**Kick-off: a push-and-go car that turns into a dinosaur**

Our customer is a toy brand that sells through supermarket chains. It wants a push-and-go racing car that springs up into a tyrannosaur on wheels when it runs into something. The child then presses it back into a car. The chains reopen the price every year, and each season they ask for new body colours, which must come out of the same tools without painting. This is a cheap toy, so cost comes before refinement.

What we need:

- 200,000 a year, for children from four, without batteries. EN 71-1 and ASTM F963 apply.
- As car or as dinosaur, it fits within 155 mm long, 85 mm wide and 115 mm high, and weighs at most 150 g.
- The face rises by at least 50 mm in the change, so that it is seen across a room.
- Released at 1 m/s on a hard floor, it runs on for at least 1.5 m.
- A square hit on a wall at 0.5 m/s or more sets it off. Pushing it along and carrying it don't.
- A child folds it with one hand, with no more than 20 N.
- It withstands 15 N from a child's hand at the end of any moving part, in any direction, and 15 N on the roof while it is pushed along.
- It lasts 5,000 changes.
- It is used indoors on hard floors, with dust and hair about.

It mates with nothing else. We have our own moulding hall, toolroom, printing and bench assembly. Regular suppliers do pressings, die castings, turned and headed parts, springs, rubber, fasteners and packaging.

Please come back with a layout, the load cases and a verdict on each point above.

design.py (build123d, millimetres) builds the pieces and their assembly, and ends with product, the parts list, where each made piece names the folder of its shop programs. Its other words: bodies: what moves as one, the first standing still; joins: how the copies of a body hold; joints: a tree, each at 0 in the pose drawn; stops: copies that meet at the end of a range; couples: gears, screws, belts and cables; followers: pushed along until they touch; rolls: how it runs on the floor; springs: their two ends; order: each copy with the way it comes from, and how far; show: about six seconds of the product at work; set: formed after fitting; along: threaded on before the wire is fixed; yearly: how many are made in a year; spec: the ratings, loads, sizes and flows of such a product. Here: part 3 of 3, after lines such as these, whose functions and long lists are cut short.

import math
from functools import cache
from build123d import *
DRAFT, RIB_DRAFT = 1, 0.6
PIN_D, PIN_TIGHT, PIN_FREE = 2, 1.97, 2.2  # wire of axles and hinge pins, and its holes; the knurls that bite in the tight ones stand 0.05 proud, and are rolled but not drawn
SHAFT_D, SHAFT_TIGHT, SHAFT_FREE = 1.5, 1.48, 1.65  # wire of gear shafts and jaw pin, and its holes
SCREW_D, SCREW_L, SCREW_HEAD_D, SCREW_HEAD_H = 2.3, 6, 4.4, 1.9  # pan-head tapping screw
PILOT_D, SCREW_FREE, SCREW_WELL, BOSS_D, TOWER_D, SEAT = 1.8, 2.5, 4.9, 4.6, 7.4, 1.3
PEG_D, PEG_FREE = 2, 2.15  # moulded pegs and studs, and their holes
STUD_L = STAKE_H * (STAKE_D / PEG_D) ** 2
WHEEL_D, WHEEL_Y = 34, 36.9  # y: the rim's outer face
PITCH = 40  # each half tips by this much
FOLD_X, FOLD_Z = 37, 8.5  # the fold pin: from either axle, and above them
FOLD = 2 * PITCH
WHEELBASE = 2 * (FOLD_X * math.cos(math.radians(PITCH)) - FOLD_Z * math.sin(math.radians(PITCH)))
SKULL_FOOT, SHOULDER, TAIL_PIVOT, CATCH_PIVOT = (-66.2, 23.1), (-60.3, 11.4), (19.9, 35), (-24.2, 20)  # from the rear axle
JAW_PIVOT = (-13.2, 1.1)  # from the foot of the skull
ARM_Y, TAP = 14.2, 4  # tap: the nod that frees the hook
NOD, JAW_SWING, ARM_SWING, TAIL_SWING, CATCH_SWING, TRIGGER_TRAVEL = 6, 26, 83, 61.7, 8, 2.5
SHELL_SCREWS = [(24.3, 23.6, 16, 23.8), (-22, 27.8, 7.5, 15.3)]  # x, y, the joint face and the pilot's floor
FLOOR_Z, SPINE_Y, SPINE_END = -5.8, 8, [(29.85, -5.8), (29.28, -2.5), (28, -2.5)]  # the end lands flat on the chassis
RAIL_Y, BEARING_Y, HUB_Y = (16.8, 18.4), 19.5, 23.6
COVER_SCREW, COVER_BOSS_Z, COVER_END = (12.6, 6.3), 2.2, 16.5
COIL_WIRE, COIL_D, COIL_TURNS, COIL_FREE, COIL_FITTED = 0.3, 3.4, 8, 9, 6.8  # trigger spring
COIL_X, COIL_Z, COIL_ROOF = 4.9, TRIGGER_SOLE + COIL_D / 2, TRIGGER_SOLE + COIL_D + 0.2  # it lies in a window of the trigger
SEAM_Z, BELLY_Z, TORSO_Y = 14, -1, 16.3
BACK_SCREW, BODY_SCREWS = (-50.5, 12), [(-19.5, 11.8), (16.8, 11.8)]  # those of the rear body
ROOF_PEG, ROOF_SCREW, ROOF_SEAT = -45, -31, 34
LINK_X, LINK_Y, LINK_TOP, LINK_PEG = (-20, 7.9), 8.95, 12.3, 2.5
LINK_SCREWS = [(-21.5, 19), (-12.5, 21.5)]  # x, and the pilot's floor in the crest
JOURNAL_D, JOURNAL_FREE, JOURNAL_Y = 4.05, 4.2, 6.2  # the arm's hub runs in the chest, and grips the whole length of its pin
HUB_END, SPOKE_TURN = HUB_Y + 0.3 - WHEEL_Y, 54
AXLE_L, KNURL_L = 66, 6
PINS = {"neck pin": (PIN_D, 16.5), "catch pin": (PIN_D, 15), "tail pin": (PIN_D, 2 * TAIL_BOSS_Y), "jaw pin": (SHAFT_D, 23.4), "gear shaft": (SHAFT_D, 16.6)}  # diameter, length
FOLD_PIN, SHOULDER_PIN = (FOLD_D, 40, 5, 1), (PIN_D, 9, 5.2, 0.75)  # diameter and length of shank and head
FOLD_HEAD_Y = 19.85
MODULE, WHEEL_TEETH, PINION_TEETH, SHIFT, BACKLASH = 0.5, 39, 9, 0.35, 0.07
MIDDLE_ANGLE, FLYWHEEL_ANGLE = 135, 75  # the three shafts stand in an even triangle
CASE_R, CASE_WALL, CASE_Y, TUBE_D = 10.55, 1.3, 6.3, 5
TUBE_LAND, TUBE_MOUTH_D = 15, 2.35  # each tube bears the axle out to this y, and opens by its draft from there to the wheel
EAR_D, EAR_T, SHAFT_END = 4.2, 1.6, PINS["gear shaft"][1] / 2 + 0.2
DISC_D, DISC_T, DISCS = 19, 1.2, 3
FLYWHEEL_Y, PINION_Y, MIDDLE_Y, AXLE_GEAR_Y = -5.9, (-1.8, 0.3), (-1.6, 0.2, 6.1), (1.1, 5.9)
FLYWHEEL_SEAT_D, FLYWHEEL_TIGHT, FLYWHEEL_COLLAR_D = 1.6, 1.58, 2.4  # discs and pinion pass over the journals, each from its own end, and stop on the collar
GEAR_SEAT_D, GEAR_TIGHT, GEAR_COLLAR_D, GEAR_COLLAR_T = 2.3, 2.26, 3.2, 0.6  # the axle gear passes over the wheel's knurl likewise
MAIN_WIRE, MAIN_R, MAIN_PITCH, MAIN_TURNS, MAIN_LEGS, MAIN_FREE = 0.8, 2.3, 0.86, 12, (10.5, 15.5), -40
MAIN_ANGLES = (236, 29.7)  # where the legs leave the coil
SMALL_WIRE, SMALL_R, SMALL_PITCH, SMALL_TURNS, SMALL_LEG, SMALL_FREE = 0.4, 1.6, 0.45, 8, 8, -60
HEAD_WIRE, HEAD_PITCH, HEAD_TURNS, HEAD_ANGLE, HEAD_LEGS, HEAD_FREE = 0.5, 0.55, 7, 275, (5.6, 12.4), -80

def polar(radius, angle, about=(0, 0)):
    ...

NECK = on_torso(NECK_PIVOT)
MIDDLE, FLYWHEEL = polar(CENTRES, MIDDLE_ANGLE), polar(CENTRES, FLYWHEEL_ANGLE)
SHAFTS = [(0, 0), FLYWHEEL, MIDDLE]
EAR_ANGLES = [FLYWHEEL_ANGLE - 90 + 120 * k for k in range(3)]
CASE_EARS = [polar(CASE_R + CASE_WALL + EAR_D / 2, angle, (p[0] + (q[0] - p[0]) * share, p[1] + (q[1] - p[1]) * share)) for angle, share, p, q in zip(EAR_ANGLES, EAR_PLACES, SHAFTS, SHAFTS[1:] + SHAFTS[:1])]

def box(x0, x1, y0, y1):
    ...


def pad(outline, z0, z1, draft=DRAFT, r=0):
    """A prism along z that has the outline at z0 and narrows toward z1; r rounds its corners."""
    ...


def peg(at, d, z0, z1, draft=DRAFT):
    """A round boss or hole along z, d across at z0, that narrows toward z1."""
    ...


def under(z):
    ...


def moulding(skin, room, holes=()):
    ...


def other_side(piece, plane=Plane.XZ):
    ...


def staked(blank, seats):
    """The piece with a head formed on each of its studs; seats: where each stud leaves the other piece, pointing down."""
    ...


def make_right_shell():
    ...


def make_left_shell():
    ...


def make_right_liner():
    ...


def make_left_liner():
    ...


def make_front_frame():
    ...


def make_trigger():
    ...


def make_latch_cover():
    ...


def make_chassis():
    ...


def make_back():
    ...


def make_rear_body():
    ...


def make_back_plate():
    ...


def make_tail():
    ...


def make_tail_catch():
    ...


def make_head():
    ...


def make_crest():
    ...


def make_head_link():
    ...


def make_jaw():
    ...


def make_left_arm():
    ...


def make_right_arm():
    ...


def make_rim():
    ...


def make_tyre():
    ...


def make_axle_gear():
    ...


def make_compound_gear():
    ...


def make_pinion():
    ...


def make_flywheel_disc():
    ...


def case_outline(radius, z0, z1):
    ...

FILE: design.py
@cache
def case_skin():
    top = CASE_Y + CASE_WALL
    with BuildPart() as skin:
        add(case_outline(CASE_R + CASE_WALL + 0.07, -4, top))
        for at, angle in zip(CASE_EARS, EAR_ANGLES):
            add(Pos(at) * Rot(0, 0, angle) * pad(box(-EAR_D, EAR_D / 2 + 0.1, -EAR_D / 2 - 0.1, EAR_D / 2 + 0.1), -6, EAR_T, r=EAR_D / 2 - 0.1))
        add([*(peg(at, 4.2, top - 1, SHAFT_END + 1.1) for at in SHAFTS[1:]), peg((0, 0), TUBE_D + 0.15, top - 1, HUB_Y, 0.5)])
        add(peg((0, 0), TUBE_MOUTH_D, HUB_Y + 0.1, TUBE_LAND, 0.5), mode=Mode.SUBTRACT)
    return skin.part


@cache
def case_room(left):
    with BuildPart() as room:
        add([case_outline(CASE_R + 0.07, -4, CASE_Y), under(0)])
        if left:  # bosses that keep the compound gear and the flywheel in their places, and the studs
            add([peg(MIDDLE, 3.6, CASE_Y + 1, 0.2 - MIDDLE_Y[0], RIB_DRAFT), peg(FLYWHEEL, 4, CASE_Y + 1, 0.2 - FLYWHEEL_Y)], mode=Mode.SUBTRACT)
            add([peg(at, PEG_D + 0.06, 1, -EAR_T - STUD_L, RIB_DRAFT) for at in CASE_EARS], mode=Mode.SUBTRACT)
        else:
            add([peg(at, PEG_FREE, -1, EAR_T + 1, 0) for at in CASE_EARS])
        add([peg(MIDDLE, SHAFT_TIGHT if left else SHAFT_D + 0.05, -1, SHAFT_END, 0), peg(FLYWHEEL, SHAFT_FREE, 1, SHAFT_END, 0), peg((0, 0), PIN_FREE, 0, TUBE_LAND, 0)])
    return room.part


def case_blank(left):
    return moulding(case_skin(), case_room(left))


def make_left_case():
    return staked(case_blank(True), [(*at, -EAR_T) for at in CASE_EARS])


def make_right_case():
    return other_side(case_blank(False), Plane.XY)


# ---------------------------------------------------------------- wire: axles, pins, springs and screws
def wire(d, length):
    with BuildPart() as part:
        Cylinder(d / 2, length)
        chamfer(part.edges().filter_by(GeomType.CIRCLE), 0.2)
    return part.part


def make_front_axle():
    return wire(PIN_D, AXLE_L)


def stepped(steps):
    """The outline (radius, z) of a shaft from its steps, each a diameter and the z at which it starts and ends. A shank's end is chamfered."""
    corners = [(d / 2, z) for d, *ends in steps for z in ends]
    (r0, z0), (r1, z1) = corners[0], corners[-1]
    start = [(r0 - 0.2, z0), (r0, z0 + 0.2)] if steps[0][0] <= steps[1][0] else [(r0, z0)]
    return [(0, z0), *start, *corners[1:-1], (r1, z1 - 0.2), (r1 - 0.2, z1), (0, z1)]


def with_head(d, length, head_d, head_h):
    return stepped([(head_d, -head_h, 0), (d, 0, length)])


def rear_axle_outline():
    collar, seat = -AXLE_GEAR_Y[0], -AXLE_GEAR_Y[1]
    return stepped([(PIN_D, -AXLE_L / 2, seat - 0.05), (GEAR_SEAT_D, seat + 0.25, collar), (GEAR_COLLAR_D, collar, collar + GEAR_COLLAR_T), (PIN_D, collar + GEAR_COLLAR_T, AXLE_L / 2)])


def flywheel_shaft_outline():
    end, pinion, discs = PINS["gear shaft"][1] / 2, -PINION_Y[0], -FLYWHEEL_Y - DISCS * DISC_T
    return stepped([(SHAFT_D, -end, -PINION_Y[1] - 0.1), (FLYWHEEL_SEAT_D, -PINION_Y[1], pinion), (FLYWHEEL_COLLAR_D, pinion, discs), (FLYWHEEL_SEAT_D, discs, -FLYWHEEL_Y - 0.1), (SHAFT_D, -FLYWHEEL_Y, end)])


def revolved(outline):
    with BuildPart() as part:
        with BuildSketch(Plane.XZ):
            Polygon(*outline, align=None)
        revolve(axis=Axis.Z)
    return part.part


def make_rear_axle():
    return revolved(rear_axle_outline())


def make_fold_pin():
    return revolved(with_head(*FOLD_PIN))


def make_neck_pin():
    return wire(*PINS["neck pin"])


def make_catch_pin():
    return wire(*PINS["catch pin"])


def make_tail_pin():
    return wire(*PINS["tail pin"])


def make_jaw_pin():
    return wire(*PINS["jaw pin"])


def make_middle_shaft():
    return wire(*PINS["gear shaft"])


def make_flywheel_shaft():
    return revolved(flywheel_shaft_outline())


def make_shoulder_pin():
    return revolved(with_head(*SHOULDER_PIN))


def coil_path(radius, pitch, sweep_angle, legs):
    """A leg, the coil about z, and the other leg; the coil starts on +x and is centred on z = 0."""
    rise = pitch * sweep_angle / 360
    coil = Edge.make_helix(pitch, rise, radius, (0, 0, -rise / 2))
    return [Edge.make_line(coil @ 0 - Vector(0, legs[0]), coil @ 0), coil, Edge.make_line(coil @ 1, coil @ 1 + Vector(*polar(legs[1], sweep_angle + 90)))]


MAIN_COIL = (MAIN_R, MAIN_PITCH, 360 * MAIN_TURNS + MAIN_ANGLES[0] - MAIN_ANGLES[1], MAIN_LEGS)
SMALL_COIL = (SMALL_R, SMALL_PITCH, 360 * SMALL_TURNS, (SMALL_LEG, SMALL_LEG))
HEAD_COIL = (SMALL_R, HEAD_PITCH, 360 * HEAD_TURNS + HEAD_ANGLE, HEAD_LEGS)


def torsion_spring(d, coil):
    first, turns, last = coil_path(*coil)
    with BuildPart() as part:
        with BuildSketch(Plane(turns @ 0, z_dir=turns % 0)):
            Circle(d / 2)
        sweep(path=turns, is_frenet=True)
        for end, leg in zip(part.faces().filter_by(GeomType.PLANE).sort_by(Axis.Z), (first @ 0 - first @ 1, last @ 1 - last @ 0)):
            extrude(end, amount=leg.length, dir=leg.normalized())
    return part.part


def make_main_spring():
    return torsion_spring(MAIN_WIRE, MAIN_COIL)


def make_small_spring():
    return torsion_spring(SMALL_WIRE, SMALL_COIL)


def make_head_spring():
    return torsion_spring(HEAD_WIRE, HEAD_COIL)


def make_trigger_spring():
    with BuildPart() as part:
        with BuildSketch():
            Circle(COIL_D / 2)
            Circle(COIL_D / 2 - COIL_WIRE, mode=Mode.SUBTRACT)
        extrude(amount=COIL_FITTED)
    return part.part


def make_screw():
    with BuildPart() as part:
        with BuildSketch(Plane.XZ):
            Polygon((0, -SCREW_L), (0.25, -SCREW_L), (SCREW_D / 2, 1.84 - SCREW_L), (SCREW_D / 2, 0), (SCREW_HEAD_D / 2, 0), (SCREW_HEAD_D / 2, 1.1), (1.45, SCREW_HEAD_H), (0, SCREW_HEAD_H), align=None)
        revolve(axis=Axis.Z)
        with BuildSketch(Plane.XY.offset(SCREW_HEAD_H)):
            Rectangle(2.2, 0.5)
            Rectangle(0.5, 2.2)
        extrude(amount=-1, mode=Mode.SUBTRACT)
    return part.part


# ---------------------------------------------------------------- places
FRONT = Pos(0, 0, WHEEL_D / 2) * Rot(0, -PITCH, 0)
REAR = Pos(WHEELBASE, 0, WHEEL_D / 2) * Rot(0, PITCH, 0)
LEFTWARD, RIGHTWARD, DOWN = Rot(90, 0, 0), Rot(-90, 0, 0), Rot(180, 0, 0)


def spot(frame, at, y=0):
    return frame * Pos(at[0], y, at[1])


def upright(place):
    return Pos(place.position)


FOLD_PLACE = spot(REAR, (-FOLD_X, FOLD_Z))
SKULL = upright(spot(REAR, SKULL_FOOT))
NECK_PLACE = spot(REAR, NECK)
JAW_PLACE = spot(SKULL, JAW_PIVOT)
TAIL_PLACE = spot(REAR, TAIL_PIVOT) * Location(Plane((0, 0, 0), x_dir=(0, 0, 1), z_dir=(1, 0, 0)))
WHEELS = [upright(spot(frame, (0, 0), y)) * way * Rot(0, 0, SPOKE_TURN) for frame in (FRONT, REAR) for y, way in ((-WHEEL_Y, LEFTWARD), (WHEEL_Y, RIGHTWARD))]
MAIN_SPRING = FOLD_PLACE * RIGHTWARD * Rot(0, 0, -MAIN_ANGLES[0])
SMALL_SPRINGS = [spot(REAR, at, y) * RIGHTWARD for at, y in ((TAIL_PIVOT, 0), (CATCH_PIVOT, 4))]
HEAD_SPRING = upright(NECK_PLACE) * RIGHTWARD * Rot(0, 0, 90)
TRIGGER_SPRING = spot(FRONT, (COIL_X, COIL_Z)) * Rot(0, 90, 0)
SCREWS = [
    *(FRONT * Pos(COVER_SCREW[0], side * COVER_SCREW[1], FLOOR_Z) * DOWN for side in (-1, 1)),
    *(FRONT * Pos(x, side * y, z - SEAT) * DOWN for x, y, z, _ in SHELL_SCREWS for side in (-1, 1)),
    *(REAR * Pos(x, side * y, SEAM_Z - SEAT) * DOWN for x, y in (BACK_SCREW, *BODY_SCREWS) for side in (-1, 1)),
    *(SKULL * Pos(x, 0, LINK_TOP - SEAT) * DOWN for x, _ in LINK_SCREWS),
    REAR * Pos(ROOF_SCREW, 0, ROOF_SEAT - SEAT) * DOWN,
]
# Each pinion turns a gap to the tooth of its wheel.
AXLE_GEAR_TURN, MIDDLE_TURN = MIDDLE_ANGLE, MIDDLE_ANGLE + 180 + 180 / PINION_TEETH
PINION_TURN = FLYWHEEL_ANGLE + 120 + (FLYWHEEL_ANGLE - 60 - MIDDLE_TURN) * WHEEL_TEETH / PINION_TEETH + 180 / PINION_TEETH

if __name__ == "__main__":
    rim, tyre, screw, disc, small_spring = make_rim(), make_tyre(), make_screw(), make_flywheel_disc(), make_small_spring()
    shoulder_pin = make_shoulder_pin()
    assembly = Compound(children=[
        REAR * make_chassis(),  # Chassis-1
        REAR * make_back(),  # Back-1
        REAR * make_rear_body(),  # Rear body-1
        REAR * make_back_plate(),  # Back plate-1
        FRONT * make_front_frame(),  # Front frame-1
        FRONT * make_left_shell(),  # Left shell-1
        FRONT * make_right_shell(),  # Right shell-1
        FRONT * make_left_liner(),  # Left liner-1
        FRONT * make_right_liner(),  # Right liner-1
        FRONT * make_trigger(),  # Trigger-1
        FRONT * make_latch_cover(),  # Latch cover-1
        SKULL * make_head(),  # Head-1
        SKULL * make_head_link(),  # Head link-1
        SKULL * make_crest(),  # Crest-1
        JAW_PLACE * make_jaw(),  # Jaw-1
        upright(spot(REAR, SHOULDER, -ARM_Y)) * LEFTWARD * make_left_arm(),  # Left arm-1
        upright(spot(REAR, SHOULDER, ARM_Y)) * LEFTWARD * make_right_arm(),  # Right arm-1
        TAIL_PLACE * make_tail(),  # Tail-1
        spot(REAR, CATCH_PIVOT) * LEFTWARD * make_tail_catch(),  # Tail catch-1
        *[place * rim for place in WHEELS],  # Rim
        *[place * tyre for place in WHEELS],  # Tyre
        FRONT * LEFTWARD * make_front_axle(),  # Front axle-1
        REAR * LEFTWARD * make_rear_axle(),  # Rear axle-1
        REAR * LEFTWARD * make_left_case(),  # Left case-1
        REAR * LEFTWARD * make_right_case(),  # Right case-1
        spot(REAR, (0, 0), AXLE_GEAR_Y[0]) * LEFTWARD * Rot(0, 0, AXLE_GEAR_TURN) * make_axle_gear(),  # Axle gear-1
        spot(REAR, MIDDLE, MIDDLE_Y[1]) * LEFTWARD * Rot(0, 0, MIDDLE_TURN) * make_compound_gear(),  # Compound gear-1
        spot(REAR, FLYWHEEL, PINION_Y[0]) * LEFTWARD * Rot(0, 0, PINION_TURN) * make_pinion(),  # Pinion-1
        *[spot(REAR, FLYWHEEL, FLYWHEEL_Y + k * DISC_T) * LEFTWARD * disc for k in range(DISCS)],  # Flywheel disc
        spot(REAR, MIDDLE) * LEFTWARD * make_middle_shaft(),  # Middle shaft-1
        spot(REAR, FLYWHEEL) * LEFTWARD * make_flywheel_shaft(),  # Flywheel shaft-1
        FOLD_PLACE * Pos(0, -FOLD_HEAD_Y, 0) * RIGHTWARD * make_fold_pin(),  # Fold pin-1
        NECK_PLACE * LEFTWARD * make_neck_pin(),  # Neck pin-1
        JAW_PLACE * LEFTWARD * make_jaw_pin(),  # Jaw pin-1
        spot(REAR, CATCH_PIVOT) * LEFTWARD * make_catch_pin(),  # Catch pin-1
        spot(REAR, TAIL_PIVOT) * LEFTWARD * make_tail_pin(),  # Tail pin-1
        *[spot(REAR, SHOULDER, side * JOURNAL_Y) * way * shoulder_pin for side, way in ((-1, LEFTWARD), (1, RIGHTWARD))],  # Shoulder pin
        MAIN_SPRING * make_main_spring(),  # Main spring-1
        *[place * small_spring for place in SMALL_SPRINGS],  # Small spring
        HEAD_SPRING * make_head_spring(),  # Head spring-1
        TRIGGER_SPRING * make_trigger_spring(),  # Trigger spring-1
        *[place * screw for place in SCREWS],  # Screw
    ])

YELLOW, GREY, BLACK = "#ffd400 plastic", "#5a5a5e plastic", "#18181a plastic"
MADE = {
    ("ABS", YELLOW): ["Chassis", "Back", "Rear body", "Front frame", "Left liner", "Right liner", "Latch cover", "Head", "Head link", "Left arm", "Right arm"],
    ("ABS", GREY): ["Left shell", "Right shell", "Crest", "Jaw", "Tail", "Tail catch"],
    ("ABS", BLACK): ["Back plate", "Rim"],
    ("acetal (POM)", YELLOW): ["Trigger"],
    ("acetal (POM)", "white plastic"): ["Axle gear", "Compound gear", "Pinion"],
    ("ABS", "white plastic"): ["Left case", "Right case"],
    ("rubber", "black rubber"): ["Tyre"],
    ("steel DC01", "zinc steel"): ["Flywheel disc"],
    ("cold-heading steel C10C", "nickel steel"): ["Front axle", "Rear axle", "Middle shaft", "Flywheel shaft", "Fold pin", "Neck pin", "Jaw pin", "Catch pin", "Tail pin", "Shoulder pin"],
    ("spring steel", "spring steel"): ["Main spring", "Small spring", "Head spring", "Trigger spring"],
}


def copies(name, *numbers):
    return [f"{name}-{n}" for n in numbers]


def one(*names):
    return [f"{name}-1" for name in names]


def hinge(name, on, moves, place, **more):
    return {"name": name, "type": "hinge", "on": on, "moves": moves, "at": list(place.position), "axis": [0, 1, 0], **more}


def point(frame, x, y, z):
    return list((frame * Pos(x, y, z)).position)


def way(frame, x, y, z):
    return list(Vector(point(frame, x, y, z)) - frame.position)


def torsion(copy, place, coil, first, second):
    start, _, end = coil_path(*coil)
    return {"copy": copy, "from": [first, point(place, *(start @ 0))], "to": [second, point(place, *(end @ 1))]}


def put(what, side=None, travel=None):
    return {"put": what if isinstance(what, list) else [what], **({"from": side, "travel": travel} if side else {})}


HAND = 15  # newtons, of a child's hand on the end of a limb
LEFT, RIGHT, UP = [0, -1, 0], [0, 1, 0], [0, 0, 1]
FRONT_UP, FRONT_DOWN, FRONT_AHEAD, REAR_UP, REAR_DOWN = way(FRONT, 0, 0, 1), way(FRONT, 0, 0, -1), way(FRONT, -1, 0, 0), way(REAR, 0, 0, 1), way(REAR, 0, 0, -1)
PRESSED = [  # each steel part is knurled where it is tight
    *((f"{end} axle-1", f"Rim-{n}") for n, end in enumerate(("Front", "Front", "Rear", "Rear"), 1)),
    *zip(copies("Rim", 1, 2, 3, 4), copies("Tyre", 1, 2, 3, 4)),  # stretched on over a band
    *(("Flywheel shaft-1", copy) for copy in [*copies("Flywheel disc", 1, 2, 3), "Pinion-1"]),
    *zip(copies("Shoulder pin", 1, 2), one("Left arm", "Right arm")),
    *(one(*names) for names in (("Rear axle", "Axle gear"), ("Middle shaft", "Left case"), ("Fold pin", "Front frame"), ("Neck pin", "Head link"), ("Catch pin", "Chassis"), ("Tail pin", "Tail"), ("Jaw pin", "Jaw"))),
]
STAKED = {"Left shell": "Left liner", "Right shell": "Right liner", "Left case": "Right case"}


product = {
    "name": "Crash-to-change dinosaur car",
    "yearly": 200000,
    "pieces": {
        **{name: {"folder": name.lower().replace(" ", "_"), "material": material, "finish": finish, **({"set": True} if name in STAKED else {})} for (material, finish), names in MADE.items() for name in names},
        "Screw": {"bought": f"TAPPING {SCREW_D}x{SCREW_L}"},
    },
    "bodies": {
        "torso": one("Chassis"),
        "front": one("Front frame", "Left shell", "Right shell", "Left liner", "Right liner", "Latch cover", "Fold pin", "Trigger spring") + copies("Screw", 1, 2, 3, 4, 5, 6),
        "trigger": one("Trigger"),
        "head": one("Head", "Head link", "Crest", "Neck pin") + copies("Screw", 13, 14),
        "jaw": one("Jaw", "Jaw pin"),
        "left arm": one("Left arm", "Shoulder pin"),
        "right arm": ["Right arm-1", "Shoulder pin-2"],
        "tail": one("Tail", "Tail pin"),
        "tail catch": one("Tail catch"),
        "front wheels": one("Front axle") + copies("Rim", 1, 2) + copies("Tyre", 1, 2),
        "rear wheels": one("Rear axle", "Axle gear") + copies("Rim", 3, 4) + copies("Tyre", 3, 4),
        "compound gear": one("Compound gear"),
        "flywheel": ["Flywheel shaft-1", "Pinion-1", *copies("Flywheel disc", 1, 2, 3)],
    },
    "joins": [[a, b, "press"] for a, b in PRESSED] + [[*one(a, b), "stake"] for a, b in STAKED.items()],
    "joints": [
        hinge("fold", "torso", "front", FOLD_PLACE, range=[0, FOLD], holds_by=one("Trigger", "Chassis")),
        {"name": "trigger", "type": "slide", "on": "front", "moves": "trigger", "at": point(FRONT, COIL_X, 0, COIL_Z), "axis": way(FRONT, 1, 0, 0), "range": [0, TRIGGER_TRAVEL]},
        hinge("neck", "torso", "head", NECK_PLACE, range=[-NOD, 0]),
        hinge("jaw", "head", "jaw", JAW_PLACE, range=[0, JAW_SWING]),  # jaw and arms hang on their stops
        *(hinge(arm, "torso", arm, spot(REAR, SHOULDER, y), range=[0, ARM_SWING]) for arm, y in (("left arm", -ARM_Y), ("right arm", ARM_Y))),
        hinge("tail", "torso", "tail", TAIL_PLACE, range=[-TAIL_SWING, 0], holds_by=one("Tail", "Tail catch")),  # the catch holds only while the car is folded
        hinge("tail catch", "torso", "tail catch", spot(REAR, CATCH_PIVOT), range=[0, CATCH_SWING]),
        hinge("front axle", "front", "front wheels", FRONT),
        hinge("rear axle", "torso", "rear wheels", REAR),
        hinge("compound gear", "torso", "compound gear", spot(REAR, MIDDLE)),
        hinge("flywheel", "torso", "flywheel", spot(REAR, FLYWHEEL)),
    ],
    "stops": [{"joint": joint, "at": at, "between": one(a, b)} for joint, at, a, b in (
        ("fold", 0, "Front frame", "Chassis"), ("fold", FOLD, "Front frame", "Chassis"),
        ("trigger", 0, "Trigger", "Latch cover"), ("trigger", TRIGGER_TRAVEL, "Trigger", "Front frame"),
        ("neck", 0, "Head link", "Back"), ("neck", -NOD, "Head link", "Back"),
        ("jaw", 0, "Jaw", "Head link"), ("jaw", JAW_SWING, "Jaw", "Head link"),
        *((arm.lower(), at, arm, "Chassis") for arm in ("Left arm", "Right arm") for at in (0, ARM_SWING)),
        ("tail", 0, "Tail", "Chassis"), ("tail", -TAIL_SWING, "Tail", "Rear body"),
        ("tail catch", CATCH_SWING, "Tail catch", "Chassis"),
    )],
    "couples": [
        {"follows": "compound gear", "drive": "rear axle", "ratio": -WHEEL_TEETH / PINION_TEETH, "between": one("Compound gear", "Axle gear")},
        {"follows": "flywheel", "drive": "compound gear", "ratio": -WHEEL_TEETH / PINION_TEETH, "between": one("Pinion", "Compound gear")},
    ],
    "followers": [
        {"joint": "trigger", "between": one("Trigger", "Chassis", "Head link"), "toward": -1},
        {"joint": "jaw", "between": one("Jaw", "Trigger"), "toward": -1},
        {"joint": "tail catch", "between": one("Tail catch", "Front frame", "Tail"), "toward": 1},
        {"joint": "left arm", "between": one("Left arm", "Left shell"), "toward": -1},
        {"joint": "right arm", "between": one("Right arm", "Right shell"), "toward": -1},
    ],
    "springs": [
        torsion("Main spring-1", MAIN_SPRING, MAIN_COIL, "torso", "front"),
        *(torsion(copy, place, SMALL_COIL, body, "torso") for copy, place, body in zip(copies("Small spring", 1, 2), SMALL_SPRINGS, ("tail", "tail catch"))),
        torsion("Head spring-1", HEAD_SPRING, HEAD_COIL, "head", "torso"),
        {"copy": "Trigger spring-1", "from": ["trigger", point(TRIGGER_SPRING, 0, 0, 0)], "to": ["front", point(TRIGGER_SPRING, 0, 0, COIL_FITTED)]},
    ],
    "rolls": {"along": [-1, 0, 0], "wheels": [["front axle", "Tyre-1"], ["rear axle", "Tyre-3"]]},  # a push spins the flywheel up, which then drives the rear axle
    "order": [  # each pin enters plain end first; each torsion spring winds up as its coil is pushed into place, and lies open to the gripper until its pin is in
        put("Chassis-1"),
        {"group": "flywheel", "steps": [put("Flywheel shaft-1"), *(put(copy, LEFT, 15) for copy in copies("Flywheel disc", 3, 2, 1)), put("Pinion-1", RIGHT, 15)]},
        {"group": "rear axle", "steps": [put("Rear axle-1"), put("Axle gear-1", RIGHT, 40)]},
        {"group": "gearbox", "steps": [put("Left case-1"), put("Middle shaft-1", RIGHT, 20), put("@flywheel", RIGHT, 20), put("Compound gear-1", RIGHT, 20), put("@rear axle", RIGHT, 60), put("Right case-1", RIGHT, 40)]},
        put("@gearbox", REAR_UP, 55),
        put("Tail catch-1", REAR_UP, 45),
        put("Small spring-2", REAR_UP, 20),
        put("Catch pin-1", LEFT, 30),
        put("Shoulder pin-1", RIGHT, 9.5),
        put("Left arm-1", LEFT, 15),
        put("Shoulder pin-2", LEFT, 9.5),
        put("Right arm-1", RIGHT, 15),
        {"group": "front", "steps": [put("Front frame-1"), put("Trigger spring-1", FRONT_UP, 20), {"put": ["Trigger-1"], "path": [way(FRONT, -8.6, 0, 0), way(FRONT, 0, 0, 25)]}, put("Latch cover-1", FRONT_UP, 20), put(copies("Screw", 1, 2), FRONT_DOWN, 20)]},  # the trigger drops over the free spring, and squeezes it as it slides home
        put("@front", FRONT_AHEAD, 60),
        put("Main spring-1", way(MAIN_SPRING, *polar(1, MAIN_COIL[2] - 90), 0), 30),
        put("Fold pin-1", LEFT, 45),
        {"group": "head", "steps": [put("Head-1"), put("Crest-1", UP, 20)]},
        {"group": "back", "steps": [put("Back-1"), put("Head link-1", UP, 40), put("Head spring-1", UP, 25), put("Neck pin-1", LEFT, 25), put("@head", UP, 30), put(copies("Screw", 13, 14), [0, 0, -1], 40)]},
        put("@back", REAR_UP, 50),
        {"group": "rear body", "steps": [put("Rear body-1"), put("Back plate-1", REAR_UP, 15), put("Screw-15", REAR_DOWN, 20)]},
        put("@rear body", REAR_UP, 60),
        put(copies("Screw", 7, 8, 9, 10, 11, 12), REAR_DOWN, 90),
        put("Tail-1", [1, 0, 0.3], 30),
        {"put": ["Small spring-1"], "path": [way(REAR, -8, 0, 0), way(REAR, -12, 0, 20)]},
        put("Tail pin-1", LEFT, 45),
        put("Front axle-1", RIGHT, 70),
        *({"group": f"{side} fender", "steps": [put(f"{side} shell-1"), put(f"{side} liner-1", FRONT_DOWN, 40)]} for side in ("Left", "Right")),
        *(put(f"@{side} fender", FRONT_UP, 50) for side in ("Left", "Right")),
        put(copies("Screw", 3, 4, 5, 6), FRONT_DOWN, 60),
        put("Jaw-1", [-1, 0, -0.3], 35),
        put("Jaw pin-1", LEFT, 30),
        *({"group": f"wheel {n}", "steps": [put(f"Rim-{n}"), put(f"Tyre-{n}", side, 15)]} for n, side in enumerate((LEFT, RIGHT) * 2, 1)),
        *(put(f"@wheel {n}", side, 20) for n, side in enumerate((LEFT, RIGHT) * 2, 1)),
    ],
    "show": [
        {"move": {"roll": 60}, "seconds": 1},  # pushed, it runs on its flywheel
        {"move": {"fold": FOLD}, "seconds": 1.6},  # folded by hand until the hook clicks; jaw and arms are lifted on the way
        {"move": {"tail": -TAIL_SWING}, "seconds": 0.8},
        {"move": {"neck": -TAP, "fold": FOLD - 0.8}, "seconds": 0.5},  # a knock on the snout: the tongue pushes the trigger
        {"move": {"neck": -NOD, "fold": FOLD - 10}, "seconds": 0.1},
        {"move": {"fold": 0, "neck": 0}, "seconds": 0.5},
        {"move": {"tail": 0}, "seconds": 0.3},
        {"move": {"roll": 150}, "seconds": 1.4},
    ],
    "spec": {
        "grams": 110,
        "size": [130, 76, 104],
        "loads": [{"joint": joint, "newtons": HAND} for joint in ("fold", "neck", "jaw", "left arm", "right arm", "tail")],
    },
}
